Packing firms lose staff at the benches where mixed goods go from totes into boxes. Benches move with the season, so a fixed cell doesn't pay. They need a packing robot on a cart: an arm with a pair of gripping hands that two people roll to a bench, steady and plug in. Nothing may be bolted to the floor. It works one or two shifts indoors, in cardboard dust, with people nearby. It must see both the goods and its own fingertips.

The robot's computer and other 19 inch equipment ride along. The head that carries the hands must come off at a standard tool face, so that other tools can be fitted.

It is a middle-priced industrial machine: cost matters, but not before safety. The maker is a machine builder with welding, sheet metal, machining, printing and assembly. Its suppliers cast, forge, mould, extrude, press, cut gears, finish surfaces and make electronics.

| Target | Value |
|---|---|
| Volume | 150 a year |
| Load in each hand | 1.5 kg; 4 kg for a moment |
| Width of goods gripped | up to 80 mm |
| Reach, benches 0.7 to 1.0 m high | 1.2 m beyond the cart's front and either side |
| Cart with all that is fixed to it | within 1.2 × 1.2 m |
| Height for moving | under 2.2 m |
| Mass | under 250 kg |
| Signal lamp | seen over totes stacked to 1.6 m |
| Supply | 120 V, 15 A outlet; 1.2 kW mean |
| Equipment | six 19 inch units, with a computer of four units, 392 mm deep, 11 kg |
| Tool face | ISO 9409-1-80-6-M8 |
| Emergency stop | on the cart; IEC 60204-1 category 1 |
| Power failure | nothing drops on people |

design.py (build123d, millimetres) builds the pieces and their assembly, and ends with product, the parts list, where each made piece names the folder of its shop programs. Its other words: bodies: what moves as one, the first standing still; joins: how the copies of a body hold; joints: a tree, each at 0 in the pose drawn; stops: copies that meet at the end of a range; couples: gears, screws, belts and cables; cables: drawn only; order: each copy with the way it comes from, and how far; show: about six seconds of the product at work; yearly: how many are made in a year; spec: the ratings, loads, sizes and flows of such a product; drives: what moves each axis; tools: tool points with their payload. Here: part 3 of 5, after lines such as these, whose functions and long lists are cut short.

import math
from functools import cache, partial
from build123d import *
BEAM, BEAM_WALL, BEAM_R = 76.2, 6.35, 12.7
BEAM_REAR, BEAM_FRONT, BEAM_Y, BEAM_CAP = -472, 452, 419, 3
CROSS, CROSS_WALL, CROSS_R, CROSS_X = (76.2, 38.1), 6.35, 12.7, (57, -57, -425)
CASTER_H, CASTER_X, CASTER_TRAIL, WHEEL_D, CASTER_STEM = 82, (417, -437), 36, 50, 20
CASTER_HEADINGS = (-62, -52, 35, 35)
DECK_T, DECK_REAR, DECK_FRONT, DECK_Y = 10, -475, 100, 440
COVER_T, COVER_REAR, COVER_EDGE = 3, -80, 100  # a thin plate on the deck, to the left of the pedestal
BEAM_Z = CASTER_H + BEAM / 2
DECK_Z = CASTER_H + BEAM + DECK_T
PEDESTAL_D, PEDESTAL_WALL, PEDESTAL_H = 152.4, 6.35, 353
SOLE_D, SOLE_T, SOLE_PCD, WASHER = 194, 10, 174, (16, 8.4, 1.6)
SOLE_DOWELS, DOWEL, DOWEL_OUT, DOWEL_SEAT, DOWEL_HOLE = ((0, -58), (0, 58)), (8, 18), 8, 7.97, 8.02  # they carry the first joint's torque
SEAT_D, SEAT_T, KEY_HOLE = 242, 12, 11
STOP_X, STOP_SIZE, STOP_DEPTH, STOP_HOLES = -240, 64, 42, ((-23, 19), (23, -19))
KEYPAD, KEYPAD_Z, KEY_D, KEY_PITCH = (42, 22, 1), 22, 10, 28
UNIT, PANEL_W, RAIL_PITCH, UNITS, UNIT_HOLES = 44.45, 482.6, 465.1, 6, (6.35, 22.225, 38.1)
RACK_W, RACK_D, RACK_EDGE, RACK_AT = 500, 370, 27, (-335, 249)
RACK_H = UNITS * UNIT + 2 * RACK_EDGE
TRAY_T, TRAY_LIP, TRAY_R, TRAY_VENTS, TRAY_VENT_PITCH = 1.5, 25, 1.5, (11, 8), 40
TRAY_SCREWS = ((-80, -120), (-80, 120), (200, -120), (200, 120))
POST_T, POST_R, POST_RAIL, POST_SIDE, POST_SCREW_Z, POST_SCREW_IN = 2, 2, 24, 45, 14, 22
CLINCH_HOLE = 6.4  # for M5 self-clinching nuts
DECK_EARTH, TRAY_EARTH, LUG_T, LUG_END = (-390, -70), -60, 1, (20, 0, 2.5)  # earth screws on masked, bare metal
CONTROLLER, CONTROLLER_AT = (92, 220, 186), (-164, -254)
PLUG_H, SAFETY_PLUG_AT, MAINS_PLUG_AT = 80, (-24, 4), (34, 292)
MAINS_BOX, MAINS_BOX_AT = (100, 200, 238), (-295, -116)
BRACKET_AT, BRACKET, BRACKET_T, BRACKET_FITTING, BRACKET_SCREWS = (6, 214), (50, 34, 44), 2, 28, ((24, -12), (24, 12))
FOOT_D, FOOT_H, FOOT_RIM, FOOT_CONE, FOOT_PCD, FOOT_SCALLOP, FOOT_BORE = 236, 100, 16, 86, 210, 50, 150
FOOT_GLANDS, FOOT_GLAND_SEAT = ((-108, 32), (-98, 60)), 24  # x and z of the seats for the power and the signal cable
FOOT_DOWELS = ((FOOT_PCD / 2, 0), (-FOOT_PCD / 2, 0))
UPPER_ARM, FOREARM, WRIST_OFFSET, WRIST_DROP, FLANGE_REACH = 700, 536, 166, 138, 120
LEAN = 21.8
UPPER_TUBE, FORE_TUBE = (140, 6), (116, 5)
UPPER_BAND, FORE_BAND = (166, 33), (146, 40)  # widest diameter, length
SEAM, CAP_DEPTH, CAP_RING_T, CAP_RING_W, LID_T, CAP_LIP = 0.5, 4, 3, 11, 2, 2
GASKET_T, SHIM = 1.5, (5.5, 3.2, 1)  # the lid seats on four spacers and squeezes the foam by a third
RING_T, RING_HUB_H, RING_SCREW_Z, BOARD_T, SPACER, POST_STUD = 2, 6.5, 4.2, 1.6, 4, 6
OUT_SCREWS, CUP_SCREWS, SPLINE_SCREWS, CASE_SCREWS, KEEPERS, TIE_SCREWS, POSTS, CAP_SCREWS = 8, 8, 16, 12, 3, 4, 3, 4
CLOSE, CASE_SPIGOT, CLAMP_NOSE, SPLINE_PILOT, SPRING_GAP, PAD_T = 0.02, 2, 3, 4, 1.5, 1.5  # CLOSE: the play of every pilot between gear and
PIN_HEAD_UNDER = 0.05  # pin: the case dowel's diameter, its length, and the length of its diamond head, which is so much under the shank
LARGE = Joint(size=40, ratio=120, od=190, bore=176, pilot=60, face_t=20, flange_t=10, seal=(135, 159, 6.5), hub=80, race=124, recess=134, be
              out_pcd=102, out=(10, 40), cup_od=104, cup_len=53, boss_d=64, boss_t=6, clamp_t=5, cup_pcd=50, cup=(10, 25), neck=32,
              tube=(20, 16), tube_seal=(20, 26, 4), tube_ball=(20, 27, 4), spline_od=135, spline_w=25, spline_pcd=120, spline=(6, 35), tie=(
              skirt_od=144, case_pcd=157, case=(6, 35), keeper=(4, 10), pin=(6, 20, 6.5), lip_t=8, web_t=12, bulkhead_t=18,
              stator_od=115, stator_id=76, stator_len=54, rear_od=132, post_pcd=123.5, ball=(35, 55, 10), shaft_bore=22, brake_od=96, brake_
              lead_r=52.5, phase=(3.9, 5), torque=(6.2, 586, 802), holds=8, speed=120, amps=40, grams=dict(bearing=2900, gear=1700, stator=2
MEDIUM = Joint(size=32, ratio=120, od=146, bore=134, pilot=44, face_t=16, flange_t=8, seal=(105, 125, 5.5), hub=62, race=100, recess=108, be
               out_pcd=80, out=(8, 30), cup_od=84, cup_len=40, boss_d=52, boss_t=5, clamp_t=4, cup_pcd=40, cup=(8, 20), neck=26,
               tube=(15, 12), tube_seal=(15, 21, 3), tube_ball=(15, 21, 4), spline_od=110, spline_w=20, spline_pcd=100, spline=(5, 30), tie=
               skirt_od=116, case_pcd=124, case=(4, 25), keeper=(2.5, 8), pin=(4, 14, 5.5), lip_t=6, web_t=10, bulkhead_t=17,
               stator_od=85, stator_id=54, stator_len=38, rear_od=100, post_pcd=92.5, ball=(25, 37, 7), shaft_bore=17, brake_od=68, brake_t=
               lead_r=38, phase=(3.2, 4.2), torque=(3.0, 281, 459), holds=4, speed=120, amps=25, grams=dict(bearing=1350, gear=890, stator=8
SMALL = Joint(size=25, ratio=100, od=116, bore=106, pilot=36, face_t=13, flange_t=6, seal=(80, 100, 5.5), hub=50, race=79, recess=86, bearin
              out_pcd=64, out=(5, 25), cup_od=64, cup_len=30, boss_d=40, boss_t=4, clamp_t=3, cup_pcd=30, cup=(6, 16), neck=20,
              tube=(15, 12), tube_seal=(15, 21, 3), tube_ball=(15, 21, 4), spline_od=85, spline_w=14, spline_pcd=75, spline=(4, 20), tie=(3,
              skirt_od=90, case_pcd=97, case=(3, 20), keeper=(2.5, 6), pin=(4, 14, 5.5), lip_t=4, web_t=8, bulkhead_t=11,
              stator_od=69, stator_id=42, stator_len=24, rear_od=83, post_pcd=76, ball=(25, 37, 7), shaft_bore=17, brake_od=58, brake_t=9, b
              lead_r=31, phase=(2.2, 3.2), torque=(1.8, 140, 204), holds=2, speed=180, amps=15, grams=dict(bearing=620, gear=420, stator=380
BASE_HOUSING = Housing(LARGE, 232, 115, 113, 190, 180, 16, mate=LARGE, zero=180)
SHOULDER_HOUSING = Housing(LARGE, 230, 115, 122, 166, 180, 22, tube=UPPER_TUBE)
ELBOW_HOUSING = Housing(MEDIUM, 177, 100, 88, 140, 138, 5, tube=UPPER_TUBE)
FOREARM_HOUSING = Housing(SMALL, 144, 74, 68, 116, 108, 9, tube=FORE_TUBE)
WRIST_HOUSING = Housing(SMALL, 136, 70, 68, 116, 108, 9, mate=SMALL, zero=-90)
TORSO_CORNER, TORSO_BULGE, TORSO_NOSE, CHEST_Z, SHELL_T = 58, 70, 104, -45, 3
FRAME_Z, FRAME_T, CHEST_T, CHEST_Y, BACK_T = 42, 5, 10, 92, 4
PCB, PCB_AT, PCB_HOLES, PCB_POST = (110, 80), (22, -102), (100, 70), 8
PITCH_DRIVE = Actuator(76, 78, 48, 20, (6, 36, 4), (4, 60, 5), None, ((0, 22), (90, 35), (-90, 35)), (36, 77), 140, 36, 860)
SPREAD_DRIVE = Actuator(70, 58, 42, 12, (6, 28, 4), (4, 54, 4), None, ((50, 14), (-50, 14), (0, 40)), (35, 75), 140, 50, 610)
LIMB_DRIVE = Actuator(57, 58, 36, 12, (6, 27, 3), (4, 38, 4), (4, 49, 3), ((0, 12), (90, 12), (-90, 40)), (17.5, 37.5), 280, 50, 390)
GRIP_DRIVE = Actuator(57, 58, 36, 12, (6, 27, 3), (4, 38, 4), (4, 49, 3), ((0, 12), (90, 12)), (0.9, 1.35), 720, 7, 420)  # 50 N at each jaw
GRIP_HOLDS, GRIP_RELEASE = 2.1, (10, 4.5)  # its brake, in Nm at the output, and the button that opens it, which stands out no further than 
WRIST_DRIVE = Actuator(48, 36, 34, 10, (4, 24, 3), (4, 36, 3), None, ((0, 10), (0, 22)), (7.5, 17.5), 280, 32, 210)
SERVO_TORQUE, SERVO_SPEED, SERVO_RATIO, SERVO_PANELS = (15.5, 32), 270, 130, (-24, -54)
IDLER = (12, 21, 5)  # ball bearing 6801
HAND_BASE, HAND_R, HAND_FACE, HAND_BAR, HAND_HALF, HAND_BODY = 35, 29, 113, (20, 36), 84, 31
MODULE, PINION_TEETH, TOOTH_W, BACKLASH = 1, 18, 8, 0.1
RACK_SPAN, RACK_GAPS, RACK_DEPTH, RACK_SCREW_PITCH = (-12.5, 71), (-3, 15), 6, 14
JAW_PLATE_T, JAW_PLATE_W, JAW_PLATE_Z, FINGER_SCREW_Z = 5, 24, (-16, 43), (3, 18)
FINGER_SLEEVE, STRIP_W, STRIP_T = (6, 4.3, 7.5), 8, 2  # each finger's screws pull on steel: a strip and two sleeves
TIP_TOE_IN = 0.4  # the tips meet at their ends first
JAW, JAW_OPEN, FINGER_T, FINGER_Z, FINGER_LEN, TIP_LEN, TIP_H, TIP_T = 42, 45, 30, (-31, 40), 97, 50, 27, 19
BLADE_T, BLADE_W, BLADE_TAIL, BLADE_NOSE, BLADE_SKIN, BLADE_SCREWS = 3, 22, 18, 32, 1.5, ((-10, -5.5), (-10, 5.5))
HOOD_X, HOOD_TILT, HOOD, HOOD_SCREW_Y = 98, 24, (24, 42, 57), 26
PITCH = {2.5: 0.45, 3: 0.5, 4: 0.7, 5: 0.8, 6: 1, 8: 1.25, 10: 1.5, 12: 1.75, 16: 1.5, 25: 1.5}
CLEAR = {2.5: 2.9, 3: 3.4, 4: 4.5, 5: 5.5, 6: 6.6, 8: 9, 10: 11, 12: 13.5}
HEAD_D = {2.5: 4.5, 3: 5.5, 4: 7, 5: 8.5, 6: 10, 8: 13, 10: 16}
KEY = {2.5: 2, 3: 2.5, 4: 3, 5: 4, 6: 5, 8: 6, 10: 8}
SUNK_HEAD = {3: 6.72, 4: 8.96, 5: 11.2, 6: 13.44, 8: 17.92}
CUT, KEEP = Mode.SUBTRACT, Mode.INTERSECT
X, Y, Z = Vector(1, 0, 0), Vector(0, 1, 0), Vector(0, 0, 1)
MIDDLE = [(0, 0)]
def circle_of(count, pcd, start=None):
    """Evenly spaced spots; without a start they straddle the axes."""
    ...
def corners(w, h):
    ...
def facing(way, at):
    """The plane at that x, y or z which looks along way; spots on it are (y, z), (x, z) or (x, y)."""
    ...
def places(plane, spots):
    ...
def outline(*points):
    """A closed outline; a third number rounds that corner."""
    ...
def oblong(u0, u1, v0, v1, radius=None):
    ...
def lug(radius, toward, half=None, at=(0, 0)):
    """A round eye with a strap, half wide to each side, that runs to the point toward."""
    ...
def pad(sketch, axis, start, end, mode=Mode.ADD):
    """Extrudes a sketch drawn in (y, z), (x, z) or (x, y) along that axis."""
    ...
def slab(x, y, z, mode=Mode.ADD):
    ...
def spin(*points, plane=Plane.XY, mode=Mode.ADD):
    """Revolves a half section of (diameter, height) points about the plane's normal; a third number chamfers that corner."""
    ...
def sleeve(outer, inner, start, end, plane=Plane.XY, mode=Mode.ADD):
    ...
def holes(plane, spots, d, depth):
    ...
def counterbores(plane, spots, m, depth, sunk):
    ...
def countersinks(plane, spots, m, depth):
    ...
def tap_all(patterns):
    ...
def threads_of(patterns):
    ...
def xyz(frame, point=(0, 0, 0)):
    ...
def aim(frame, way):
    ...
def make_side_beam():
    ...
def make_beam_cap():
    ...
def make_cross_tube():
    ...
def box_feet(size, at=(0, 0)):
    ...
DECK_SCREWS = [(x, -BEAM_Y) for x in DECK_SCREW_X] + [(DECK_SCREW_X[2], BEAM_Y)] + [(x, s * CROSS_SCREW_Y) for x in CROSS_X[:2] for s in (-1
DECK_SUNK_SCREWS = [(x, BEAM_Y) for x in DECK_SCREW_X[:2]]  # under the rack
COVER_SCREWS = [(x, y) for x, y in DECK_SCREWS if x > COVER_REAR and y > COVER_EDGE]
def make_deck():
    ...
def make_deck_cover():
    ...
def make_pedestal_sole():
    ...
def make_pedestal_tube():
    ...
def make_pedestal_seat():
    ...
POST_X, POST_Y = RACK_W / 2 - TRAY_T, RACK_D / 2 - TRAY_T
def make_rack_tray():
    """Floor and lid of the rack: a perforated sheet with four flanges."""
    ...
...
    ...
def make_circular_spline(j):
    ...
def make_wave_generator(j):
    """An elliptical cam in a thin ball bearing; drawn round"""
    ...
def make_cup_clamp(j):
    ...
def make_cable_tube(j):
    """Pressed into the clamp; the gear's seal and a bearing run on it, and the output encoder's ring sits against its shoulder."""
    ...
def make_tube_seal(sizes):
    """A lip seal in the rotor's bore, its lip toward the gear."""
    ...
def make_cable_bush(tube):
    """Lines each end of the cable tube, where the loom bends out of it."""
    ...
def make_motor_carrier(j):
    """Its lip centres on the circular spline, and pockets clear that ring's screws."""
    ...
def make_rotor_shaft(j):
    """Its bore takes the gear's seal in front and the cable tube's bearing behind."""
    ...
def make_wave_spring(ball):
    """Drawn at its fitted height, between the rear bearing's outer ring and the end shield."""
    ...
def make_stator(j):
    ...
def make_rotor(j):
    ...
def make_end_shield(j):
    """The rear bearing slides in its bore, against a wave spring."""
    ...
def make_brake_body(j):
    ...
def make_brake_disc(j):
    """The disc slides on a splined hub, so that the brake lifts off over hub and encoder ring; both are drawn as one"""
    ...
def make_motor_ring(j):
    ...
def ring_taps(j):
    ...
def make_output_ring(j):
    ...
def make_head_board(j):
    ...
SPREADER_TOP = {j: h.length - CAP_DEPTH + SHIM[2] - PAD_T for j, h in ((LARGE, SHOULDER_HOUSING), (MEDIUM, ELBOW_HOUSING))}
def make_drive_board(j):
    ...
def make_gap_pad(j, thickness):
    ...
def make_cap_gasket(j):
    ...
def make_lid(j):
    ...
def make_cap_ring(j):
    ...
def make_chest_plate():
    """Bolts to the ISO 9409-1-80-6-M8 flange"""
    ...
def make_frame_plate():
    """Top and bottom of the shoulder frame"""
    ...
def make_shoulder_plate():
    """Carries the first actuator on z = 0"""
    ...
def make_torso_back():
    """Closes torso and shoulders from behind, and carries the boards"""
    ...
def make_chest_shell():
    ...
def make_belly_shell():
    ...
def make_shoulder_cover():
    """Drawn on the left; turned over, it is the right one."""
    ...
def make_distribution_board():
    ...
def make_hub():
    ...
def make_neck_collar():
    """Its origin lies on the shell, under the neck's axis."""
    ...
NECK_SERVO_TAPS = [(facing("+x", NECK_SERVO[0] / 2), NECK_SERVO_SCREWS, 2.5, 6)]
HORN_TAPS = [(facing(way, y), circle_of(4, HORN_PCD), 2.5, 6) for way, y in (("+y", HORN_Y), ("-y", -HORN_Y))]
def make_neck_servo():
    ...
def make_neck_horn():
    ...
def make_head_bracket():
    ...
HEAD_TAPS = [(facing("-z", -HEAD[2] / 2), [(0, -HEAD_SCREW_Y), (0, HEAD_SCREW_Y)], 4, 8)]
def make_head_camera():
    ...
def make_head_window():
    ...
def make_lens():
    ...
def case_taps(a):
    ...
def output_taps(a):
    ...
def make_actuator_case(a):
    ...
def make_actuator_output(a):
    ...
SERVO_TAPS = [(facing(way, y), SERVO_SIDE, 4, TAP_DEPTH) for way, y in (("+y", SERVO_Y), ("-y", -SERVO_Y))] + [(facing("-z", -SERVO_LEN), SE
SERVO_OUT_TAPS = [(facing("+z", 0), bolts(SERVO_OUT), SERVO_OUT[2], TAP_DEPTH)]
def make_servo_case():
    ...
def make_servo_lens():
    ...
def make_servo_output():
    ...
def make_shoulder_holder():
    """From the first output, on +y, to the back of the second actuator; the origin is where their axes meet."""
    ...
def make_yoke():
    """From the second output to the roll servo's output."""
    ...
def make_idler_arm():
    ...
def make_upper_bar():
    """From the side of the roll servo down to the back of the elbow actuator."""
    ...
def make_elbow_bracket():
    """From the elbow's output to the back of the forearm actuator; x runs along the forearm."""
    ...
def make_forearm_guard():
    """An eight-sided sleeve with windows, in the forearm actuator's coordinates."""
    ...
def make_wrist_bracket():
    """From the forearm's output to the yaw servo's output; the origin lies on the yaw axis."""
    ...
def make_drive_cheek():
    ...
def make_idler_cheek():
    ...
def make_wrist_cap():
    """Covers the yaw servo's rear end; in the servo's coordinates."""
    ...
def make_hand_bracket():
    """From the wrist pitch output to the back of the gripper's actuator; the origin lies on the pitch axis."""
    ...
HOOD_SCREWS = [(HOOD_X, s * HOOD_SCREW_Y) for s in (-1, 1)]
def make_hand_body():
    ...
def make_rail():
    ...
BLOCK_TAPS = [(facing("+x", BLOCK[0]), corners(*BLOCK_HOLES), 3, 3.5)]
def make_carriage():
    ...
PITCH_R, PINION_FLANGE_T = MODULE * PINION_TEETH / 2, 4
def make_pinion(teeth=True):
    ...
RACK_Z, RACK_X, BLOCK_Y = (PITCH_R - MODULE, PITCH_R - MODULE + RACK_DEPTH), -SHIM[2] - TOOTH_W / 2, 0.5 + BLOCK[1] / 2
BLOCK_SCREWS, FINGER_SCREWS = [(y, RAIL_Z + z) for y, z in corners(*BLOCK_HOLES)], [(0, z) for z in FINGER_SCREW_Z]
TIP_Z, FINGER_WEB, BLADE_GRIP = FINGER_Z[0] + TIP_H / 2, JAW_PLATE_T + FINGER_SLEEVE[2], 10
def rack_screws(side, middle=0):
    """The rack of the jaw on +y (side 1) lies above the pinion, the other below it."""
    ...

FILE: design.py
def make_jaw_rack():
    """It lies above the pinion's axis, its teeth down."""
    slope, gap = math.tan(math.radians(20)), (math.pi * MODULE + BACKLASH) / 4
    with BuildPart() as rack:
        slab((-TOOTH_W / 2, TOOTH_W / 2), RACK_SPAN, RACK_Z)
        with BuildSketch(Plane.YZ):
            with Locations(*[(k * math.pi * MODULE, PITCH_R) for k in range(RACK_GAPS[0], RACK_GAPS[1] + 1)]):
                Polygon(*[(s * (gap - slope * h), h) for s, h in ((-1, -MODULE), (1, -MODULE), (1, 1.25 * MODULE), (-1, 1.25 * MODULE))], align=None)
        extrude(amount=TOOTH_W / 2, both=True, mode=CUT)
        holes(facing("+x", TOOTH_W / 2), rack_screws(1, JAW + BLOCK_Y), 3, TOOTH_W)
    return rack.part


def make_jaw_plate():
    """Joins carriage, rack and finger on either side; the mesh is set in the play of the rack's screws"""
    front = facing("+x", JAW_PLATE_T)
    with BuildPart() as plate:
        pad(oblong(-JAW_PLATE_W / 2, JAW_PLATE_W / 2, *JAW_PLATE_Z, 2), "x", 0, JAW_PLATE_T)
        countersinks(front, BLOCK_SCREWS, 3, JAW_PLATE_T)
        holes(front, rack_screws(1) + rack_screws(-1), CLEAR[3], JAW_PLATE_T)
        holes(front, FINGER_SCREWS, 4, JAW_PLATE_T)
    return plate.part

def make_finger(side):
    """The finger on +y (side 1) or -y; the origin lies on its back, in the plane that grips."""
    (low, top), toe, middle = FINGER_Z, FINGER_Z[0] + TIP_H, side * BLOCK_Y
    with BuildPart() as finger:
        pad(outline((0, low), (FINGER_LEN, low), (FINGER_LEN, toe), (60, toe, 5), (40, top, 3), (0, top)), "y", side * BLADE_SKIN, side * FINGER_T)
        pad(outline(*[(x, side * y) for x, y in ((0, 0), (FINGER_LEN, 0), (FINGER_LEN, TIP_T), (FINGER_LEN - 20, FINGER_T - 2), (40, FINGER_T), (0, FINGER_T))]), "z", low, top, KEEP)
        slab((0, JAW_PLATE_T), (0, side * FINGER_T), (JAW_PLATE_Z[0] - 0.3, top), CUT)  # rebate for the jaw plate
        holes(facing("-x", JAW_PLATE_T), rack_screws(side, middle), 6.5, 3.5)
        pad(oblong(middle - 4.2, middle + 4.2, FINGER_SCREW_Z[0] - 4.3, FINGER_SCREW_Z[1] + 4.3, 4), "x", FINGER_WEB, FINGER_LEN, CUT)  # the slot leads to its two screws
        holes(facing("+x", FINGER_WEB), [(middle, z) for z in FINGER_SCREW_Z], FINGER_SLEEVE[0] + 0.2, FINGER_WEB)
        slab((FINGER_LEN - BLADE_TAIL - 0.2, FINGER_LEN), (0, side * (BLADE_SKIN + BLADE_T)), (TIP_Z - BLADE_W / 2 - 0.2, TIP_Z + BLADE_W / 2 + 0.2), CUT)
        counterbores(facing("+y" if side > 0 else "-y", side * FINGER_T), [(FINGER_LEN + x, TIP_Z + z) for x, z in BLADE_SCREWS], 3, FINGER_T, FINGER_T - BLADE_SKIN - BLADE_GRIP)
    return finger.part


def make_finger_strip():
    """Spreads the pull of both screws over the finger's web"""
    low, high = FINGER_SCREW_Z
    with BuildPart() as strip:
        pad(oblong(-STRIP_W / 2, STRIP_W / 2, low - STRIP_W / 2, high + STRIP_W / 2, STRIP_W / 2 - 0.1), "x", 0, STRIP_T)
        holes(facing("+x", STRIP_T), FINGER_SCREWS, CLEAR[4], STRIP_T)
    return strip.part


def make_tip_blade():
    """The origin lies at the finger's end."""
    half, outer = BLADE_W / 2, facing("+y", BLADE_SKIN + BLADE_T)
    with BuildPart() as blade:
        pad(outline((-BLADE_TAIL, -half), (0, -half), (BLADE_NOSE, -5, 3), (BLADE_NOSE, 5, 3), (0, half), (-BLADE_TAIL, half)), "y", BLADE_SKIN, BLADE_SKIN + BLADE_T)
        holes(outer, BLADE_SCREWS, 3, BLADE_T)
        holes(outer, [(9, 0), (21, 0)], 5.5, BLADE_T)  # the tip keys into these
    return blade.part


def tip_body():
    sections = ((0, TIP_TOE_IN, TIP_T, TIP_H, 2), (TIP_LEN - 4, 0, 8, 12, 2), (TIP_LEN, 0, 5, 7, 1.5))
    with BuildPart() as body:
        loft([Plane.YZ.offset(x) * oblong(y0, y1, -h / 2, h / 2, r) for x, y0, y1, h, r in sections], ruled=True)
    return body.part


def make_tip():
    with BuildPart() as tip:
        add(tip_body())
        add(make_tip_blade(), mode=CUT)
    return tip.part


HOOD_FRAME, HOOD_FOOT_T, CAMERA_Z = Pos(-8, 0, 4) * Rot(0, HOOD_TILT, 0), 4, 34
CAMERA_TAPS = [(facing("-x", 0), [(-10, 0), (10, 0)], 2.5, 6)]
CAMERA_FRAME = HOOD_FRAME * Pos(3 - HOOD[0] / 2, 0, CAMERA_Z)


def make_hood():
    """Holds the wrist camera, looking down at the fingers."""
    deep, wide, high = HOOD
    with BuildPart() as hood:
        pad(outline((-deep / 2, -8), (deep / 2, -8), (deep / 2, high - 12), (deep / 2 + 4, high - 4), (deep / 2 + 4, high), (-deep / 2, high, 2)), "y", -wide / 2, wide / 2)
        slab((3 - deep / 2, deep), (3 - wide / 2, wide / 2 - 3), (CAMERA_Z - 17, high - 3), CUT)
        slab((-2, 10), (-10, 10), (high - 3, high), CUT)
        holes(facing("-x", -deep / 2), [(y, CAMERA_Z) for y, _ in CAMERA_TAPS[0][1]], CLEAR[2.5], 3)
        holes(facing("-x", -deep / 2), [(0, CAMERA_Z)], 9, 3)
    with BuildPart() as footed:
        add(HOOD_FRAME * hood.part)
        split(bisect_by=Plane.XY)
        pad(oblong(-24, 12, -HAND_BODY, HAND_BODY, 3), "z", 0, HOOD_FOOT_T)
        slab((0, 8), (-wide / 2, wide / 2), (0, 11))  # fills the crevice under the leaning front
        holes(facing("+z", HOOD_FOOT_T), [(0, y) for _, y in HOOD_SCREWS], CLEAR[3], HOOD_FOOT_T)
    return footed.part


def make_wrist_camera():
    with BuildPart() as camera:
        pad(oblong(-15, 15, -15, 15, 3), "x", 0, 18)
        spin((0, 18), (24, 18), (24, 32, 1), (20, 32), (20, 28), (0, 28), plane=Plane.YZ)
        tap_all(CAMERA_TAPS)
    return camera.part


# ---------------------------------------------------------------- standard parts
def make_screw(standard, m, length):
    with BuildPart() as screw:
        if standard == "TAPPING":
            spin((0, -length), (0.6, -length), (m, 2.3 - length), (m, 0), (5.5, 0), (5.5, 1.3), (3.6, 2.4), (0, 2.4))
            for x, y in ((1.4, 0.3), (0.3, 1.4)):
                slab((-x, x), (-y, y), (1.2, 2.4), CUT)
            return screw.part
        tip = [(0, -length), (m, -length, min(0.12 * m, 0.6))]
        top, key = {"ISO4762": (m, KEY[m]), "ISO7380": (0.55 * m, 0.65 * m), "ISO10642": (0, 0.65 * m)}[standard]
        if standard == "ISO4762":
            spin(*tip, (m, 0), (HEAD_D[m], 0), (HEAD_D[m], m, 0.1 * m), (0, m))
        elif standard == "ISO7380":
            head = 1.9 * m if m < 6 else 1.75 * m
            spin(*tip, (m, 0), (head, 0), (head, 0.08 * m), (0.9 * head, 0.22 * m), (0.85 * m, top), (0, top))
        else:
            spin(*tip, (m, (m - SUNK_HEAD[m]) / 2), (SUNK_HEAD[m], 0), (0, 0))
        pad(outline(*circle_of(6, key / math.cos(math.pi / 6))), "z", top - (0.55 if standard == "ISO4762" else 0.35) * m, top, CUT)
    return screw.part


def make_ball_ring(sizes, inner):
    """The balls are drawn as one ridge on the inner ring, which runs in the outer ring's groove"""
    bore, outer, width = sizes
    land, crest = (bore + share * (outer - bore) for share in (0.32, 0.7))
    track = lambda play: [(land + 2 * play, 0), (land + 2 * play, 0.3 * width - play), (crest + 2 * play, 0.3 * width - play),
                          (crest + 2 * play, 0.7 * width + play), (land + 2 * play, 0.7 * width + play), (land + 2 * play, width)]
    with BuildPart() as ring:
        if inner:
            spin((bore, 0, 0.3), *track(0), (bore, width, 0.3))
        else:
            spin((outer, 0, 0.3), *track(0.03), (outer, width, 0.3))
    return ring.part


def make_idler_ring(inner):
    bore, outer, width = IDLER
    land = bore + 0.32 * (outer - bore)
    with BuildPart() as ring:
        if inner:
            spin((bore, 0, 0.3), (land, 0), (land, width), (bore, width, 0.3))
        else:
            spin((land + 0.06, 0), (outer, 0, 0.3), (outer, width, 0.3), (land + 0.06, width))
    return ring.part


def make_set_screw(m, length):
    with BuildPart() as screw:
        spin((0, -length), (m, -length, 0.12 * m), (m, 0), (0, 0))
        pad(outline(*circle_of(6, m / 2 / math.cos(math.pi / 6))), "z", -m / 2, 0, CUT)
    return screw.part


def make_dowel(d, length):
    with BuildPart() as pin:
        spin((0, 0), (d, 0, 0.1 * d), (d, length, 0.1 * d), (0, length))
    return pin.part


def diamond_flats(d, start, end):
    """Relieves a pin along x, and leaves it two lands."""
    for s in (-1, 1):
        pad(outline((s * 0.15 * d, d / 2), (s * 0.4 * d, 0), (s * 0.15 * d, -d / 2), (s * d, -d / 2), (s * d, d / 2)), "z", start, end, CUT)


def make_diamond_pin():
    """Relieved toward its partner, which lies along x: it takes torque, but not the error in their distance."""
    d, length = DOWEL
    with BuildPart() as pin:
        add(make_dowel(d, length))
        diamond_flats(d, length - DOWEL_OUT, length)
    return pin.part


def make_case_dowel(d, length, head):
    """Its head is relieved toward the joint's axis: it clocks the bearing's outer ring, and the gear case's spigot alone centres"""
    with BuildPart() as pin:
        spin((0, 0), (d - PIN_HEAD_UNDER, 0, 0.1 * d), (d - PIN_HEAD_UNDER, head), (d, head), (d, length, 0.1 * d), (0, length))
        diamond_flats(d, 0, head)
    return pin.part


def make_standoff(height, stud):
    with BuildPart() as post:
        pad(outline(*circle_of(6, 5.5 / math.cos(math.pi / 6))), "z", 0, height)
        spin((0, -stud), (3, -stud, 0.3), (3, 0), (0, 0))
        holes(facing("+z", height), MIDDLE, 3, 6)
    return post.part


def make_spacer(outer, inner, height):
    with BuildPart() as spacer:
        sleeve(outer, inner, 0, height)
    return spacer.part


def make_grommet(hole, bore, panel):
    with BuildPart() as grommet:
        spin((bore, -2), (hole + 4, -2, 1), (hole + 4, 0), (hole, 0), (hole, panel), (hole + 1.5, panel), (hole - 1, panel + 2), (bore, panel + 2))
    return grommet.part


def make_gland(m, bore):
    with BuildPart() as gland:
        sleeve(m, bore, -10, 0)
        pad(outline(*circle_of(6, m + 7)), "z", 0, 5)
        spin((bore, 5), (m + 5, 5), (m + 5, 22, 3), (bore, 22))
        holes(facing("+z", 5), MIDDLE, bore, 5)
    return gland.part


def make_nut(m, across, height):
    with BuildPart() as nut:
        pad(outline(*circle_of(6, across / math.cos(math.pi / 6))), "z", 0, height)
        holes(facing("+z", height), MIDDLE, m, height)
    return nut.part


def make_clinch_nut():
    with BuildPart() as nut:
        spin((5, -0.9), (CLINCH_HOLE, -0.9), (CLINCH_HOLE, 0), (8.7, 0), (8.7, 2), (5, 2))
    return nut.part


def make_earth_lug():
    with BuildPart() as terminal:
        pad(lug(5, (LUG_END[0] - 8, 0), 2), "z", 0, LUG_T)
        sleeve(2 * LUG_END[2], 0, LUG_END[0] - 10, LUG_END[0], plane=Plane((0, 0, LUG_END[2]), z_dir=X))
        holes(facing("+z", LUG_T), MIDDLE, 5.3, LUG_T)
    return terminal.part


# ---------------------------------------------------------------- the list of pieces
MAKERS, PIECES = {}, {}
ALU, STEEL, CAST, SHEET_ALU, PRINTED, NYLON = "aluminium 6061-T6", "mild steel S235", "aluminium A356", "aluminium 5052-H32", "PETG", "PA12"
WHITE, BLACK, ANODISED, DYED = "#f1f2f4 paint", "#121315 paint", "#1d1f23 anodised", "#262932 plastic"


def made(name, maker, material, finish, *sizes):
    MAKERS[name] = partial(maker, *sizes)
    PIECES[name] = {"folder": name.lower().replace(" ", "_"), "material": material, "finish": finish}


def bought(name, what, maker, *sizes, taps=(), threads=(), **more):
    MAKERS[name] = partial(maker, *sizes)
    PIECES[name] = {"bought": what, **more, **({"threads": [*threads, *threads_of(taps)]} if taps or threads else {})}


def stud(m, start, end):
    return {"male": True, "d": m, "pitch": PITCH[m], "from": [0, 0, start], "to": [0, 0, end]}


for name, maker in (("Side beam", make_side_beam), ("Beam cap", make_beam_cap), ("Cross tube", make_cross_tube), ("Deck", make_deck),
                    ("Pedestal sole", make_pedestal_sole), ("Pedestal tube", make_pedestal_tube), ("Pedestal seat", make_pedestal_seat)):
    made(name, maker, STEEL, BLACK)
made("Rack tray", make_rack_tray, "steel DC01", BLACK)
made("Rack post", make_rack_post, "steel DC01", BLACK)
made("Conduit bracket", make_conduit_bracket, "steel DC01", BLACK)
made("Deck cover", make_deck_cover, SHEET_ALU, BLACK)
CASTER = "levelling caster 50 mm, M12x20 stem, 250 kg"
bought("Caster stem", CASTER, make_caster_stem, threads=[stud(12, 0, CASTER_STEM)], finish="blackened steel", grams=130)
bought("Caster body", CASTER, make_caster_body, finish="#25272b paint", grams=330)
bought("Caster wheel", CASTER, make_caster_wheel, finish="#3a3d42 plastic", material="PA6", grams=60)
bought("Caster thumbwheel", CASTER, make_caster_thumbwheel, finish="#d8321e plastic", grams=20)
bought("Caster pad", CASTER, make_caster_pad, finish="#18181a plastic", grams=110)
STOP = "emergency stop station, 22 mm mushroom, two NC contacts 24 V"
bought("Stop box", STOP, make_stop_box, finish="#f2c511 plastic", grams=130)
bought("Stop button", STOP, make_stop_button, finish="#d81826 plastic", grams=40)
bought("Stop keypad", STOP, make_stop_keypad, finish="#9aa3b2 plastic", grams=2)
bought("Stop selector", STOP, make_stop_selector, finish="black plastic", grams=1)
CONTROL = "arm controller with 48 V 2.5 kW peak supply, 40 A bus fuse, braking resistor and safety relay with delayed contacts"
CONTROLLER_SOCKETS = {"arm": (-20, 82), "safety": (-20, 48), "network": (20, 90), "mains": (20, 50), "signal": (20, 10), "lamp": (20, -60)}
MAINS_SOCKETS = dict(zip(("computer", "switch", "supply", "48 V in", "controller", "safety", "48 V out", "cord"), [(x, y) for x in (-25, 20) for y in range(-72, 73, 48)]))
bought("Arm controller", CONTROL, make_controller, finish="#17181b paint", grams=4200)
bought("Arm plug", CONTROL, make_arm_plug, finish="chrome", grams=120)
bought("Safety plug", CONTROL, make_safety_plug, finish="#f08a10 plastic", grams=25)
MAINS = "mains unit 120 V 15 A with breaker, filter and outlets, and for 48 V 32 A two safety contactors, a 54 V braking clamp and a 0.5 ohm shorting resistor"
bought("Mains box", MAINS, make_mains_box, taps=MAINS_TAPS, finish="#1b1c1f paint", grams=5500)
bought("Mains plug", "mains plug NEMA 5-15P 120 V 15 A", make_mains_plug, finish="black plastic", grams=35)
RACK_UNITS = (("Computer", "19 inch 4U computer with graphics and camera cards, 120 V 450 W", 4, 392, 11000),
              ("Rack supply", "19 inch 1U power supply 48 V 32 A", 1, 200, 2600),
              ("Network switch", "19 inch 1U Ethernet switch, 120 V 15 W", 1, 120, 1500))
for name, what, units, depth, grams in RACK_UNITS:
    bought(name, what, make_rack_unit, units, depth, finish="#22252b paint", grams=grams)

made("Foot", make_foot, CAST, WHITE)
made("Elbow", make_elbow, CAST, WHITE)
HOUSINGS = {"Base housing": BASE_HOUSING, "Shoulder housing": SHOULDER_HOUSING, "Elbow housing": ELBOW_HOUSING, "Forearm housing": FOREARM_HOUSING, "Wrist housing": WRIST_HOUSING}
for name, housing in HOUSINGS.items():
    made(name, make_housing, CAST, WHITE, housing)
for name, tube, length, band in (("Upper arm", UPPER_TUBE, UPPER_TUBE_LEN, UPPER_BAND), ("Forearm", FORE_TUBE, FORE_TUBE_LEN, FORE_BAND)):
    made(f"{name} tube", make_arm_tube, ALU, WHITE, tube, length)
    made(f"{name} band", make_band, PRINTED, "#8e99a8 plastic", tube, band)
    made(f"{name} clamp back", make_clamp_half, NYLON, "#f1f2f4 plastic", tube, False)
    made(f"{name} clamp eye", make_clamp_half, NYLON, "#f1f2f4 plastic", tube, True)
made("Forearm ring", make_forearm_ring, PRINTED, "#f1f2f4 plastic")
made("Mast bracket", make_mast_bracket, PRINTED, "#f1f2f4 plastic")
made("Mast", make_mast, ALU, "aluminium")
made("Lamp adapter", make_lamp_adapter, PRINTED, "#f1f2f4 plastic")
LAMP = "LED signal lamp 50 mm on a stem, 24 V 2 W"
bought("Lamp stem", LAMP, make_lamp_stem, finish="chrome", grams=15)
bought("Lamp base", LAMP, make_lamp_base, finish="#e6e8ee plastic", grams=70)
bought("Lamp lens", LAMP, make_lamp_lens, finish="#8cf5a8 plastic", grams=30)
made("Tool flange", make_tool_flange, ALU, "aluminium")
for j in (LARGE, MEDIUM, SMALL):
    n, g = j.size, j.grams
    for name, maker, material, finish in (("Output flange", make_output_flange, "aluminium 7075-T6", "aluminium"), ("Flexspline clamp", make_cup_clamp, "steel C45", "blackened steel"),
                                          ("Cable tube", make_cable_tube, "steel C45", "steel"), ("Gear case", make_gear_case, ALU, "aluminium"), ("Motor carrier", make_motor_carrier, ALU, "aluminium"),
                                          ("Rotor shaft", make_rotor_shaft, "steel C45", "steel"), ("End shield", make_end_shield, ALU, "aluminium"),
                                          ("Cap gasket", make_cap_gasket, "foam", "black foam"), ("Lid", make_lid, SHEET_ALU, WHITE), ("Cap ring", make_cap_ring, SHEET_ALU, "#f4571c paint")):
        made(f"{name} {n}", maker, material, finish, j)
    # Output bearing, brake and both boards come from their makers in sizes made to order for each joint, not from stock lists
    roller = f"crossed roller bearing {j.hub}x{j.bearing_od}x{j.bearing_w}, sealed, with mounting holes"
    bought(f"Roller inner ring {n}", roller, make_roller_inner, j, finish="steel", grams=round(0.35 * g["bearing"]))
    bought(f"Roller outer ring {n}", roller, make_roller_outer, j, taps=roller_taps(j), finish="steel", grams=round(0.65 * g["bearing"]))
    gear = f"strain wave reducer, cup type, size {n}, {j.ratio}:1"
    for name, maker, share in (("Flexspline", make_flexspline, 0.2), ("Circular spline", make_circular_spline, 0.5), ("Wave generator", make_wave_generator, 0.3)):
        bought(f"{name} {n}", gear, maker, j, taps=spline_taps(j) if maker is make_circular_spline else (), finish="steel", grams=round(share * g["gear"]))
    motor = f"frameless torque motor {j.stator_od}x{j.stator_len}, 48 V, {j.torque[0]} Nm"
    bought(f"Stator {n}", motor, make_stator, j, finish="copper", grams=g["stator"])
    bought(f"Rotor {n}", motor, make_rotor, j, finish="blackened steel", grams=g["rotor"])
    ball = "ball bearing {}-2RS {}x{}x{}".format(6907 if j is LARGE else 6805, *j.ball)  # sealed, to keep the gear's grease from the motor and the brake
    bought(f"Rotor bearing inner {n}", ball, make_ball_ring, j.ball, True, finish="steel", grams=24 if j is LARGE else 9)
    bought(f"Rotor bearing outer {n}", ball, make_ball_ring, j.ball, False, finish="steel", grams=50 if j is LARGE else 13)
    brake = f"spring-applied disc brake {j.brake_od}x{j.brake_t}, holds {j.holds} Nm, 24 V 10 W"
    bought(f"Brake body {n}", brake, make_brake_body, j, finish="zinc steel", grams=round(0.85 * g["brake"]))
    bought(f"Brake disc {n}", brake, make_brake_disc, j, finish="steel", grams=round(0.15 * g["brake"]))
    bought(f"Motor encoder ring {n}", f"magnetic encoder ring, 17 bit, bore {j.ball[0] - 1}", make_motor_ring, j, finish="blackened steel", grams=6)
    bought(f"Output encoder ring {n}", f"absolute magnetic encoder ring on a hub, 20 bit, bore {j.ring_seat}", make_output_ring, j, taps=ring_taps(j), finish="blackened steel", grams=j.ball[0])
    bought(f"Encoder board {n}", f"encoder read-head board, two-sided, {j.rear_od} mm, 5 V", make_head_board, j, finish="#1c6b3a plastic", grams=g["drive"] // 4)
    bought(f"Drive board {n}", f"hollow servo drive board 48 V {j.amps} A, EtherCAT, safe torque off, brake output", make_drive_board, j, finish="#1c6b3a plastic", grams=g["drive"])
    bought(f"Output seal {n}", "axial lip seal in a steel case, NBR, {}x{}x{}".format(*j.seal), make_output_seal, j, material="rubber NBR", finish="black rubber", grams=j.seal[0] // 2)
    diamond = f"diamond locating pin {j.pin[0]}x{j.pin[1]}, hardened and ground, shank m6, head {j.pin[0] - PIN_HEAD_UNDER:g}x{j.pin[2]}"
    bought(f"Case dowel {j.pin[0]}", diamond, make_case_dowel, *j.pin, finish="steel", grams=4 if j is LARGE else 1.2)
    d, thin = j.tube[0], "ball bearing {}-2RS {}x{}x{}".format(6704 if j is LARGE else 6702, *j.tube_ball)
    bought(f"Tube seal {d}", "radial lip seal, FKM, {}x{}x{}".format(*j.tube_seal), make_tube_seal, j.tube_seal, material="rubber FKM", finish="black rubber", grams=1.5)
    bought(f"Tube bearing inner {d}", thin, make_ball_ring, j.tube_ball, True, finish="steel", grams=d / 10)
    bought(f"Tube bearing outer {d}", thin, make_ball_ring, j.tube_ball, False, finish="steel", grams=d / 6.25)
    bought(f"Cable bush {j.tube[1]}", f"nylon push-in bush for a {j.tube[1]} mm bore", make_cable_bush, j.tube, material="PA6", finish="#f1f2f4 plastic", grams=0.4)
    bought(f"Wave spring {j.ball[1]}", f"wave spring washer for a {j.ball[1]} mm bearing, free height 3, {4 * j.ball[1]} N at {SPRING_GAP}", make_wave_spring, j.ball, finish="blackened steel", grams=round(j.ball[1] / 37, 1))
    height = j.z_heads - j.z_brake
    bought(f"Board post {n}", f"hexagon standoff M3x{height:g}, stud {POST_STUD}", make_standoff, height, POST_STUD, threads=[stud(3, 0, -POST_STUD)], taps=[(facing("+z", height), MIDDLE, 3, 6)], finish="zinc steel", grams=height / 5)
GAP_PADS = {name: (f"Gap pad {h.joint.size}x{t:g}", t) for name, h in HOUSINGS.items() if h.joint in SPREADER_TOP for t in [h.length - CAP_DEPTH + SHIM[2] - SPREADER_TOP[h.joint]]}
for name, (pad_name, t) in GAP_PADS.items():
    bought(pad_name, f"thermal gap pad, 3 W/mK, {t + 0.5:g} mm squeezed to {t:g}", make_gap_pad, HOUSINGS[name].joint, t, finish="#8fa6c4 plastic", grams=2.5 * t)
bought("Set screw M3x4", "ISO4026 M3x4", make_set_screw, 3, 4, finish="blackened steel")
bought("Board spacer", "spacer 3.2x5.5x4", make_spacer, 5.5, 3.2, SPACER, finish="brass", grams=0.5)
bought("Spacer ring", "spacer 3.2x5.5x1", make_spacer, *SHIM, finish="brass", grams=0.1)
bought("Washer M8", "ISO7089 M8", make_spacer, *WASHER)
for hole, bore, panel in ((8, 4, BACK_T), (14, 11, FRAME_T + SHELL_T), (26, 22, FRAME_T)):
    bought(f"Grommet {hole}", f"rubber grommet, hole {hole}, bore {bore}, panel {panel}", make_grommet, hole, bore, panel, finish="black rubber", material="rubber", grams=hole / 10)
bought("Weld nut", "weld nut DIN 929 M12", make_nut, 12, 19, 10, taps=[(facing("+z", 10), MIDDLE, 12, 10)], material=STEEL, finish="steel", grams=14)
bought("Clinch nut", "CLINCH M5", make_clinch_nut)
bought("Earth lug", "ring terminal M5 with a toothed face, 2.5 mm2", make_earth_lug, finish="zinc steel", grams=2)
bought("Dowel", "ISO2338 8x18", make_dowel, *DOWEL)
bought("Diamond pin", "diamond locating pin 8x18, hardened and ground m6", make_diamond_pin, finish="steel", grams=6)
bought("Foot gland", "cable gland M16", make_gland, 16, 10.5, threads=[stud(16, 0, -10)], finish="black plastic", grams=12)
bought("Conduit gland", "conduit fitting M25", make_gland, 25, 20.5, threads=[stud(25, 0, -10)], finish="#cfd6e0 plastic", grams=20)
bought("Conduit nut", "lock nut M25x1.5", make_nut, 25, 30, 5, taps=[(facing("+z", 5), MIDDLE, 25, 5)], finish="#cfd6e0 plastic", grams=5)

for name, maker in (("Chest plate", make_chest_plate), ("Frame plate", make_frame_plate), ("Shoulder plate", make_shoulder_plate), ("Shoulder holder", make_shoulder_holder),
                    ("Yoke", make_yoke), ("Idler arm", make_idler_arm), ("Upper bar", make_upper_bar), ("Elbow bracket", make_elbow_bracket), ("Wrist bracket", make_wrist_bracket),
                    ("Drive cheek", make_drive_cheek), ("Idler cheek", make_idler_cheek), ("Hand bracket", make_hand_bracket), ("Hand body", make_hand_body)):
    made(name, maker, ALU, ANODISED)
made("Torso back", make_torso_back, SHEET_ALU, ANODISED)
made("Head bracket", make_head_bracket, SHEET_ALU, ANODISED)
for name, maker in (("Chest shell", make_chest_shell), ("Belly shell", make_belly_shell), ("Shoulder cover", make_shoulder_cover), ("Neck collar", make_neck_collar),
                    ("Forearm guard", make_forearm_guard), ("Wrist cap", make_wrist_cap), ("Camera hood", make_hood)):
    made(name, maker, "ASA" if name in ("Forearm guard", "Wrist cap") else PRINTED, "#1c1e24 plastic")  # ASA lies on actuators that run warm
made("Left finger", make_finger, PRINTED, DYED, 1)
made("Right finger", make_finger, PRINTED, DYED, -1)
made("Tip blade", make_tip_blade, "aluminium 7075-T6", "aluminium")
made("Finger strip", make_finger_strip, "steel DC01", "blackened steel")
bought("Finger sleeve", "steel spacer {1}x{0}x{2}".format(*FINGER_SLEEVE), make_spacer, *FINGER_SLEEVE, finish="zinc steel", grams=0.8)
made("Finger tip", make_tip, "silicone", "#ff7a14 plastic")
made("Pinion", make_pinion, "steel C45", "blackened steel")
made("Jaw rack", make_jaw_rack, "steel C45", "blackened steel")
made("Distribution board", make_distribution_board, "FR4", "#1c6b3a plastic")
made("Jaw plate", make_jaw_plate, ALU, ANODISED)
bought("Board standoff", "hexagon standoff M3x8, stud 4", make_standoff, PCB_POST, 4, threads=[stud(3, 0, -4)], taps=[(facing("+z", PCB_POST), MIDDLE, 3, 6)], finish="brass", grams=2)
bought("Data hub", "camera and CAN hub, 12 V 6 W", make_hub, finish="black paint", grams=120)
NECK = "smart servo 33x44x72, 12 V 2.3 A, 4 Nm, 270:1"
bought("Neck servo", NECK, make_neck_servo, taps=NECK_SERVO_TAPS, finish="#1b1c1f plastic", grams=165)
bought("Neck horn", NECK, make_neck_horn, taps=HORN_TAPS, finish="aluminium", grams=15)
bought("Head camera", "stereo camera, 120 mm baseline, 12 V 2 W", make_head_camera, taps=HEAD_TAPS, finish="#24262b paint", grams=230)
bought("Head lens", "stereo camera, 120 mm baseline, 12 V 2 W", make_lens, finish="#4a5568 paint", grams=3)
bought("Head window", "stereo camera, 120 mm baseline, 12 V 2 W", make_head_window, finish="#d5dbe6 plastic", grams=0.1)
bought("Wrist camera", "wide-angle camera module 30x30, 12 V 1 W", make_wrist_camera, taps=CAMERA_TAPS, finish="#111214 paint", grams=40)
bought("Wrist lens", "wide-angle camera module 30x30, 12 V 1 W", make_lens, finish="#4a5568 paint", grams=3)
for name, a in (("Pitch", PITCH_DRIVE), ("Spread", SPREAD_DRIVE), ("Limb", LIMB_DRIVE), ("Wrist", WRIST_DRIVE), ("Grip", GRIP_DRIVE)):
    what = f"planetary servo actuator {a.d}x{a.length}, 48 V, {a.ratio}:1, {a.torque[1]} Nm peak, two encoders, CAN"
    if a is GRIP_DRIVE:
        what += f", spring-applied brake that holds {GRIP_HOLDS} Nm at the output, with a release button"
    bought(f"{name} actuator", what, make_actuator_case, a, taps=case_taps(a), finish="#1a1c21 paint", grams=round(0.88 * a.grams))
    bought(f"{name} output", what, make_actuator_output, a, taps=output_taps(a), finish="blackened steel", grams=round(0.12 * a.grams))

BOX_SERVO = f"box servo actuator 48x36x74, 48 V, {SERVO_RATIO}:1, {SERVO_TORQUE[1]} Nm peak, crossed roller output for 60 Nm of tilt, two encoders, CAN"
bought("Box servo", BOX_SERVO, make_servo_case, taps=SERVO_TAPS, finish="#1a1c21 paint", grams=340)
bought("Box servo lens", BOX_SERVO, make_servo_lens, finish="#3ddc5a plastic", grams=0.1)
bought("Box servo output", BOX_SERVO, make_servo_output, taps=SERVO_OUT_TAPS, finish="blackened steel", grams=45)
bought("Idler bearing inner", "BEARING 6801", make_idler_ring, True)
bought("Idler bearing outer", "BEARING 6801", make_idler_ring, False)
GUIDE = "linear guide MGN12, black chromed, 160 mm rail, two MGN12C carriages"
bought("Jaw rail", GUIDE, make_rail, finish="blackened steel", grams=104)
bought("Jaw carriage", GUIDE, make_carriage, taps=BLOCK_TAPS, finish="blackened steel", grams=34)

# ---------------------------------------------------------------- where each copy lies, and the order of assembly
AT, BODIES, JOINS, JOINTS, DRIVES, COUPLES, STOPS, TOOLS, CABLES, ORDER = {}, {"cart": []}, [], [], [], [], [], [], [], []
SCREW_NAMES = {"ISO4762": "Cap screw M", "ISO7380": "Button screw M", "ISO10642": "Sunk screw M", "TAPPING": "Tapping screw "}
BRIGHT = ("Cap screw M10x45", "Cap screw M8x20", "Button screw M4x6", "Sunk screw M3x12", "Tapping screw 2.9x13", "Tapping screw 2.9x16")
UP, DOWN = (0, 0, 1), (0, 0, -1)


def copy(name, body, place):
    AT.setdefault(name, []).append(place)
    BODIES.setdefault(body, []).append(label := f"{name}-{len(AT[name])}")
    return label


def step(steps, labels, way=None, travel=80):
    steps.append({"put": list(labels), **({"from": way, "travel": travel} if steps else {})})


def put(steps, name, body, place, way=UP, travel=80):
    """One copy, or a list of places for several; way is in the copy's own coordinates."""
    many = place if isinstance(place, list) else [place]
    labels = [copy(name, body, p) for p in many]
    step(steps, labels, aim(many[0], way), travel)
    return labels if many is place else labels[0]


def put_unit(steps, parts, place, way=UP, travel=80):
    """The parts of one bought unit, each (name, body)."""
    labels = [copy(name, body, place) for name, body in parts]
    step(steps, labels, aim(place, way), travel)
    return labels


def put_group(steps, name, inner, way, travel):
    steps.append({"group": name, "steps": inner})
    steps.append({"put": ["@" + name], "from": way, "travel": travel})


def screws(steps, body, frame, plane, spots, m, length, standard="ISO4762", travel=None):
    """Screws whose heads bear on that plane of the frame. Cap screws are class 12.9, the others 10.9; all but tapping and earth screws go in with threadlocker."""
    name = f"{SCREW_NAMES[standard]}{m}x{length}"
    bought(name, f"{standard} {'' if standard == 'TAPPING' else 'M'}{m}x{length}", make_screw, standard, m, length, finish="zinc steel" if name in BRIGHT else "blackened steel")
    return put(steps, name, body, [frame * p for p in places(plane, spots)], UP, travel or length + 8)


def hinge(name, on, moves, frame, way, span=None, **more):
    JOINTS.append({"name": name, "type": "hinge", "on": on, "moves": moves, "at": xyz(frame), "axis": aim(frame, way), **({"range": [round(v, 1) for v in span]} if span else {}), **more})


def frame_at(origin, x, z):
    return Plane(origin, x_dir=x, z_dir=z).location


def cable(d, finish, *points):
    """Each point is (body, frame, place) or (body, frame, place, direction); left out, the direction follows the neighbours."""
    spots = [Vector(*xyz(p[1], p[2])) for p in points]
    through = []
    for k, p in enumerate(points):
        before, after = spots[k] - spots[max(k - 1, 0)], spots[min(k + 1, len(spots) - 1)] - spots[k]
        free = sum((v.normalized() for v in (before, after) if v.length), Vector()).normalized()
        through.append([p[0], [round(v, 2) for v in spots[k]], aim(p[1], p[3]) if len(p) > 3 else [round(v, 4) for v in free]])
    CABLES.append({"d": d, "finish": finish, "through": through})


WORLD = Location()
FOOT = Pos(0, 0, DECK_Z + PEDESTAL_H)
RACK = Pos(*RACK_AT, DECK_Z)
MAINS_PLUG = Pos(*MAINS_PLUG_AT, DECK_Z + COVER_T + 10) * Rot(0, 0, -90)
BRACKET_FRAME = Pos(MAINS_BOX_AT[0] + MAINS_BOX[0] / 2, MAINS_BOX_AT[1] + BRACKET_AT[0], DECK_Z + BRACKET_AT[1]) * Rot(0, 0, 180)
FITTING = BRACKET_FRAME * places(facing("-y", 0), [(-BRACKET_FITTING, 0)])[0]
STOP_FRAME = frame_at((STOP_X, -BEAM_Y - BEAM / 2, BEAM_Z), X, -Y)
EARTHS = (frame_at((*DECK_EARTH, DECK_Z), -Y, Z), RACK * frame_at((TRAY_EARTH, -RACK_D / 2, POST_SCREW_Z), -X, -Y))


def rack_level(unit):
    return RACK_EDGE + UNIT * sum(u[2] for u in RACK_UNITS[:unit])


def clinch(steps, sheet, frame, plane, spots):
    JOINS.extend([nut, sheet, "press"] for nut in put(steps, "Clinch nut", "cart", [frame * p for p in places(plane, spots)], UP, 8))


def dowels(steps, body, seat, frame, plane, spots):
    """Pressed into the seat, they stand out of that plane; the second of a pair is a diamond pin."""
    for name, place, (x, y) in zip(("Dowel", "Diamond pin"), places(plane, spots), spots):
        along = Rot(0, 0, math.degrees(math.atan2(y, x)))
        JOINS.append([put(steps, name, body, frame * place * Pos(0, 0, DOWEL_OUT - DOWEL[1]) * along, UP, 30), seat, "press"])


def build_cart(steps):
    beams = [Pos(0, s * BEAM_Y, BEAM_Z) for s in (-1, 1)]
    right = put(steps, "Side beam", "cart", beams[0])
    tubes = put(steps, "Cross tube", "cart", [Pos(x, 0, BEAM_Z + (BEAM - CROSS[1]) / 2) for x in CROSS_X], (0, 1, 0))
    left = put(steps, "Side beam", "cart", beams[1], (0, 1, 0))
    JOINS.extend([tube, beam, "weld"] for tube in tubes for beam in (right, left))  # MIG fillets
    for way, x, caster in zip(("+x", "-x"), (BEAM_FRONT, BEAM_REAR), CASTER_X):
        nuts = put(steps, "Weld nut", "cart", [b * Pos(caster, 0, BEAM_WALL - BEAM / 2) for b in beams], (x - caster, 0, 0))
        caps = put(steps, "Beam cap", "cart", [b * facing(way, x).location for b in beams])
        JOINS.extend([piece, beam, "weld"] for pair in (nuts, caps) for piece, beam in zip(pair, (right, left)))
    for k, (x, s) in enumerate((x, s) for x in CASTER_X for s in (-1, 1)):
        frame, fork, wheel = Pos(x, s * BEAM_Y, CASTER_H) * Rot(0, 0, CASTER_HEADINGS[k]), f"caster {k + 1}", f"wheel {k + 1}"
        axle = frame * Pos(CASTER_TRAIL, 0, AXLE_Z) * Rot(90, 0, 0)
        # The thumbwheel screws the pad down until the wheel is off the floor; both are drawn fast in the fork
        step(steps, [copy("Caster stem", "cart", frame), *(copy(n, fork, frame * p) for n, p in (("Caster body", WORLD), ("Caster thumbwheel", Pos(PAD_X, 0, 0)), ("Caster pad", Pos(PAD_X, 0, 0)))),
                     copy("Caster wheel", wheel, axle)], DOWN, 40)
        hinge(f"swivel {k + 1}", "cart", fork, frame, UP)
        hinge(wheel, fork, wheel, axle, UP)
    plate = put(steps, "Deck", "cart", Pos(0, 0, DECK_Z - DECK_T))
    deck = Pos(0, 0, DECK_Z)
    cover = put(steps, "Deck cover", "cart", deck)
    screws(steps, "cart", deck, Plane.XY, [spot for spot in DECK_SCREWS if spot not in COVER_SCREWS], 6, 16, "ISO7380")
    screws(steps, "cart", deck, facing("+z", COVER_T), COVER_SCREWS, 6, 20, "ISO7380")
    screws(steps, "cart", deck, Plane.XY, DECK_SUNK_SCREWS, 6, 16, "ISO10642")
    keypads = [STOP_FRAME * plane.location for plane in KEYPADS]
    step(steps, [copy("Stop box", "cart", STOP_FRAME), *(copy("Stop keypad", "cart", p) for p in keypads), copy("Stop selector", "cart", keypads[0] * Pos(0, 0, KEYPAD[2]))], aim(STOP_FRAME, UP))
    screws(steps, "cart", STOP_FRAME, facing("+z", 4), STOP_HOLES, 4, 12, travel=60)
    put(steps, "Stop button", "cart", STOP_FRAME * Pos(0, 0, STOP_DEPTH + 10))  # it latches in and twists free; drawn fast in its box

    floor = []
    clinch(floor, put(floor, "Rack tray", "cart", RACK), RACK, facing("+y", TRAY_T - RACK_D / 2), [(TRAY_EARTH, POST_SCREW_Z)])
    put_group(steps, "rack floor", floor, UP, 40)
    for frame in EARTHS:
        put(steps, "Earth lug", "cart", frame, UP, 15)
        screws(steps, "cart", frame, facing("+z", LUG_T), MIDDLE, 5, 8 if frame is EARTHS[0] else 6, "ISO7380")
    screws(steps, "cart", RACK, facing("+z", TRAY_T), TRAY_SCREWS, 5, 8, "ISO7380")
    middle = RACK * Pos(0, 0, RACK_H / 2)
    ears = [(rack_level(k) + z) - RACK_H / 2 for k, unit in enumerate(RACK_UNITS) for x, z in ear_holes(unit[2]) if x > 0]
    for k, turn in enumerate((Rot(0, 0, 0), Rot(0, 180, 0), Rot(0, 0, 180), Rot(180, 0, 0))):
        frame, fitted = middle * turn * Pos(POST_X, -POST_Y, 0), []
        post, used = put(fitted, "Rack post", "cart", frame), ([], [], ears, [-z for z in ears])[k]
        clinch(fitted, post, frame, facing("+y", POST_T), [(RAIL_PITCH / 2 - POST_X, z) for z in POST_ENDS + used])
        clinch(fitted, post, frame, facing("-x", -POST_T), [(POST_SCREW_IN, z) for z in POST_ENDS])
        put_group(steps, f"rack post {k + 1}", fitted, UP, 60)
    put(steps, "Rack tray", "cart", middle * Pos(0, 0, RACK_H / 2) * Rot(180, 0, 0), DOWN)
    for s, way in ((1, "+"), (-1, "-")):
        screws(steps, "cart", middle, facing(way + "x", s * RACK_W / 2), corners(2 * (POST_Y - POST_SCREW_IN), 2 * POST_ENDS[1]), 5, 6, "ISO7380")
        screws(steps, "cart", middle, facing(way + "y", s * RACK_D / 2), corners(RAIL_PITCH, 2 * POST_ENDS[1]), 5, 6, "ISO7380")
    for k, (name, _, units, depth, _) in enumerate(RACK_UNITS):
        frame = RACK * Pos(0, POST_Y, rack_level(k))
        put(steps, name, "cart", frame, (0, 1, 0), depth + 20)
        screws(steps, "cart", frame, facing("+y", 3), ear_holes(units), 5, 8, "ISO7380")
    put(steps, "Mains box", "cart", deck * Pos(*MAINS_BOX_AT, 0))
    put(steps, "Conduit bracket", "cart", BRACKET_FRAME, (-1, 0, 0), 20)
    screws(steps, "cart", BRACKET_FRAME, facing("-x", -BRACKET_T), BRACKET_SCREWS, 5, 8, "ISO7380")
    control = deck * Pos(*CONTROLLER_AT, 0)
    step(steps, [copy("Arm controller", "cart", control), copy("Arm plug", "cart", control * Pos(*CONTROLLER_SOCKETS["arm"], CONTROLLER[2] + 10)),
                 copy("Safety plug", "cart", control * Pos(*SAFETY_PLUG_AT, CONTROLLER[2]))], UP)
    screws(steps, "cart", deck, facing("+z", 2), box_feet(CONTROLLER, CONTROLLER_AT) + box_feet(MAINS_BOX, MAINS_BOX_AT), 5, 8, "ISO7380")
    put(steps, "Conduit gland", "cart", FITTING, UP, 20)
    put(steps, "Conduit nut", "cart", FITTING * Pos(0, 0, -BRACKET_T) * Rot(180, 0, 0), UP, 10)

    dowels(steps, "cart", plate, deck, Plane.XY, SOLE_DOWELS)
    pedestal = []
    parts = [put(pedestal, name, "cart", deck * Pos(0, 0, z)) for name, z in (("Pedestal sole", 0), ("Pedestal tube", SOLE_T), ("Pedestal seat", PEDESTAL_H - SEAT_T))]
    # Before the seat goes on, the sole gets a 6 mm fillet all round inside the tube; outside it has four 80 mm stitches between its screws, about 15 mm clear of each washer
    JOINS.extend([[parts[0], parts[1], "weld"], [parts[1], parts[2], "weld"]])
    put_group(steps, "pedestal", pedestal, UP, 60)
    for x, y in circle_of(4, SOLE_PCD, 0):
        put(steps, "Washer M8", "cart", deck * Pos(x, y, SOLE_T), (x, y, 0), 160)
        screws(steps, "cart", deck, facing("+z", SOLE_T + WASHER[2]), [(x, y)], 8, 20)
        steps[-1] = {"put": steps[-1]["put"], "path": [[0, 0, 260], [round(x / 2), round(y / 2), 0], [0, 0, 140]]}
    JOINS.append([put(steps, "Mains plug", "cart", MAINS_PLUG), cover, "rests"])
    dowels(steps, "cart", parts[2], FOOT, Plane.XY, FOOT_DOWELS)
    put(steps, "Foot", "cart", FOOT)
    screws(steps, "cart", FOOT, facing("+z", FOOT_RIM), circle_of(6, FOOT_PCD), 10, 45)  # their tips stand out under the seat
    put(steps, "Foot gland", "cart", [FOOT * places(facing("-x", x), [(0, z)])[0] for x, z in FOOT_GLANDS], UP, 30)
    screws(steps, "cart", FOOT, FOOT_EARTH, MIDDLE, 4, 6, "ISO7380")  # a spare earth point


# The six joints: each frame's z runs from the output face toward the cap, and its x along the branch.
ALONG = Vector(-math.sin(math.radians(LEAN)), 0, math.cos(math.radians(LEAN)))
J1 = frame_at((0, 0, DECK_Z + PEDESTAL_H + FOOT_H), Y, Z)
J2 = frame_at(J1.position + Y * BASE_HOUSING.reach + Z * BASE_HOUSING.branch_z, ALONG, Y)
UPPER = J2 * SHOULDER_HOUSING.branch.offset(SHOULDER_HOUSING.reach).location
J3 = frame_at(J2.position + ALONG * UPPER_ARM + Y * (SHOULDER_HOUSING.branch_z - ELBOW_HOUSING.branch_z), -ALONG, Y)
ELBOW = frame_at(J3.position, X, Y)
FORE = ELBOW * ELBOW_END.location
WRIST = Vector(J3.position.X + FOREARM, WRIST_OFFSET, J3.position.Z)
J4 = frame_at(WRIST - Y * WRIST_HOUSING.reach, -X, -Y)
J5 = frame_at(WRIST - Z * WRIST_HOUSING.branch_z, -Y, Z)
J6 = frame_at(WRIST - Z * WRIST_DROP + X * WRIST_HOUSING.branch_z, Z, -X)
TORSO = Pos(WRIST - Z * WRIST_DROP + X * FLANGE_REACH)
LINKS = ("cart", "shoulder", "upper arm", "forearm", "wrist 1", "wrist 2", "torso")
# The ranges are each joint's own; the controller also keeps the arm off the cart, the mast and itself, and within the conduit's slack
# The cart lifts a caster at 1030 Nm forward, 800 sideways and 680 backward. The controller's load model holds reach and braking to two thirds
# of that, so full reach is for the front and the sides; it also holds each gear's mean torque over a cycle under its rating
#        housing, its frame, the output's frame, the axis as seen from the frame, range from the pose
AXES = {1: ("Base housing", J1, Pos(J1.position), UP, (-175, 175)),
        2: ("Shoulder housing", J2, frame_at(J2.position, Z, Y), UP, (LEAN - 175, LEAN + 175)),
        3: ("Elbow housing", J3, ELBOW, UP, (-250 - LEAN, 70 - LEAN)),
        4: ("Forearm housing", J4, frame_at(J4.position, Z, -Y), DOWN, (-265, 85)),
        5: ("Wrist housing", J5, frame_at(J5.position, -X, Z), UP, (-85, 265)),
        6: ("Wrist housing", J6, J6, DOWN, (-175, 175))}


def joint_bodies(k):
    """The bodies of a joint's housing and of its output."""
    return (LINKS[k], LINKS[k - 1]) if k < 3 else (LINKS[k - 1], LINKS[k])


def build_motor(k):
    """The motor of one joint with its wave generator, built and run on the bench. Gives its steps, and stator, magnets, shaft and wave generator."""
    name, frame, *_ = AXES[k]
    j, (case, output), rotor = HOUSINGS[name].joint, joint_bodies(k), f"rotor {k}"
    n, d, steps, spindle = j.size, j.tube[0], [], []
    lift = lambda z: frame * Pos(0, 0, z)
    ball = [(f"Rotor bearing inner {n}", rotor), (f"Rotor bearing outer {n}", case)]

    carrier = put(steps, f"Motor carrier {n}", case, frame)
    front = put_unit(steps, ball, lift(j.z_stator - j.ball[2]))
    stator = put(steps, f"Stator {n}", case, frame)
    shaft = put(spindle, f"Rotor shaft {n}", rotor, frame)
    magnets = put(spindle, f"Rotor {n}", rotor, frame, UP, 100)
    rear = put_unit(spindle, ball, lift(j.z_rear), UP, 50)
    seal = put(spindle, f"Tube seal {d}", rotor, lift(j.z_wave), DOWN, 10)
    steady = put_unit(spindle, [(f"Tube bearing inner {d}", output), (f"Tube bearing outer {d}", rotor)], lift(j.z_shaft_end - j.tube_ball[2]), UP, 10)
    put_group(steps, f"J{k} rotor", spindle, aim(frame, UP), 110)
    wave = put(steps, f"Wave generator {n}", rotor, frame, DOWN)
    put(steps, f"Wave spring {j.ball[1]}", case, lift(j.z_rear + j.ball[2]), UP, 40)
    put(steps, f"End shield {n}", case, frame, UP, 50)
    screws(steps, case, frame, facing("+z", j.z_brake), circle_of(POSTS, j.post_pcd, 0), 3, j.shield_screw, travel=50)
    put(steps, f"Board post {n}", case, [frame * Pos(x, y, j.z_brake) for x, y in circle_of(POSTS, j.post_pcd)], UP, 40)
    JOINS.extend([[a, b, "glue"] for a, b in ((stator, carrier), (magnets, shaft), (front[1], carrier))])  # retaining compound
    JOINS.extend([piece, shaft, "press"] for piece in (wave, front[0], rear[0], seal, steady[1]))
    return steps, stator, magnets, shaft, wave
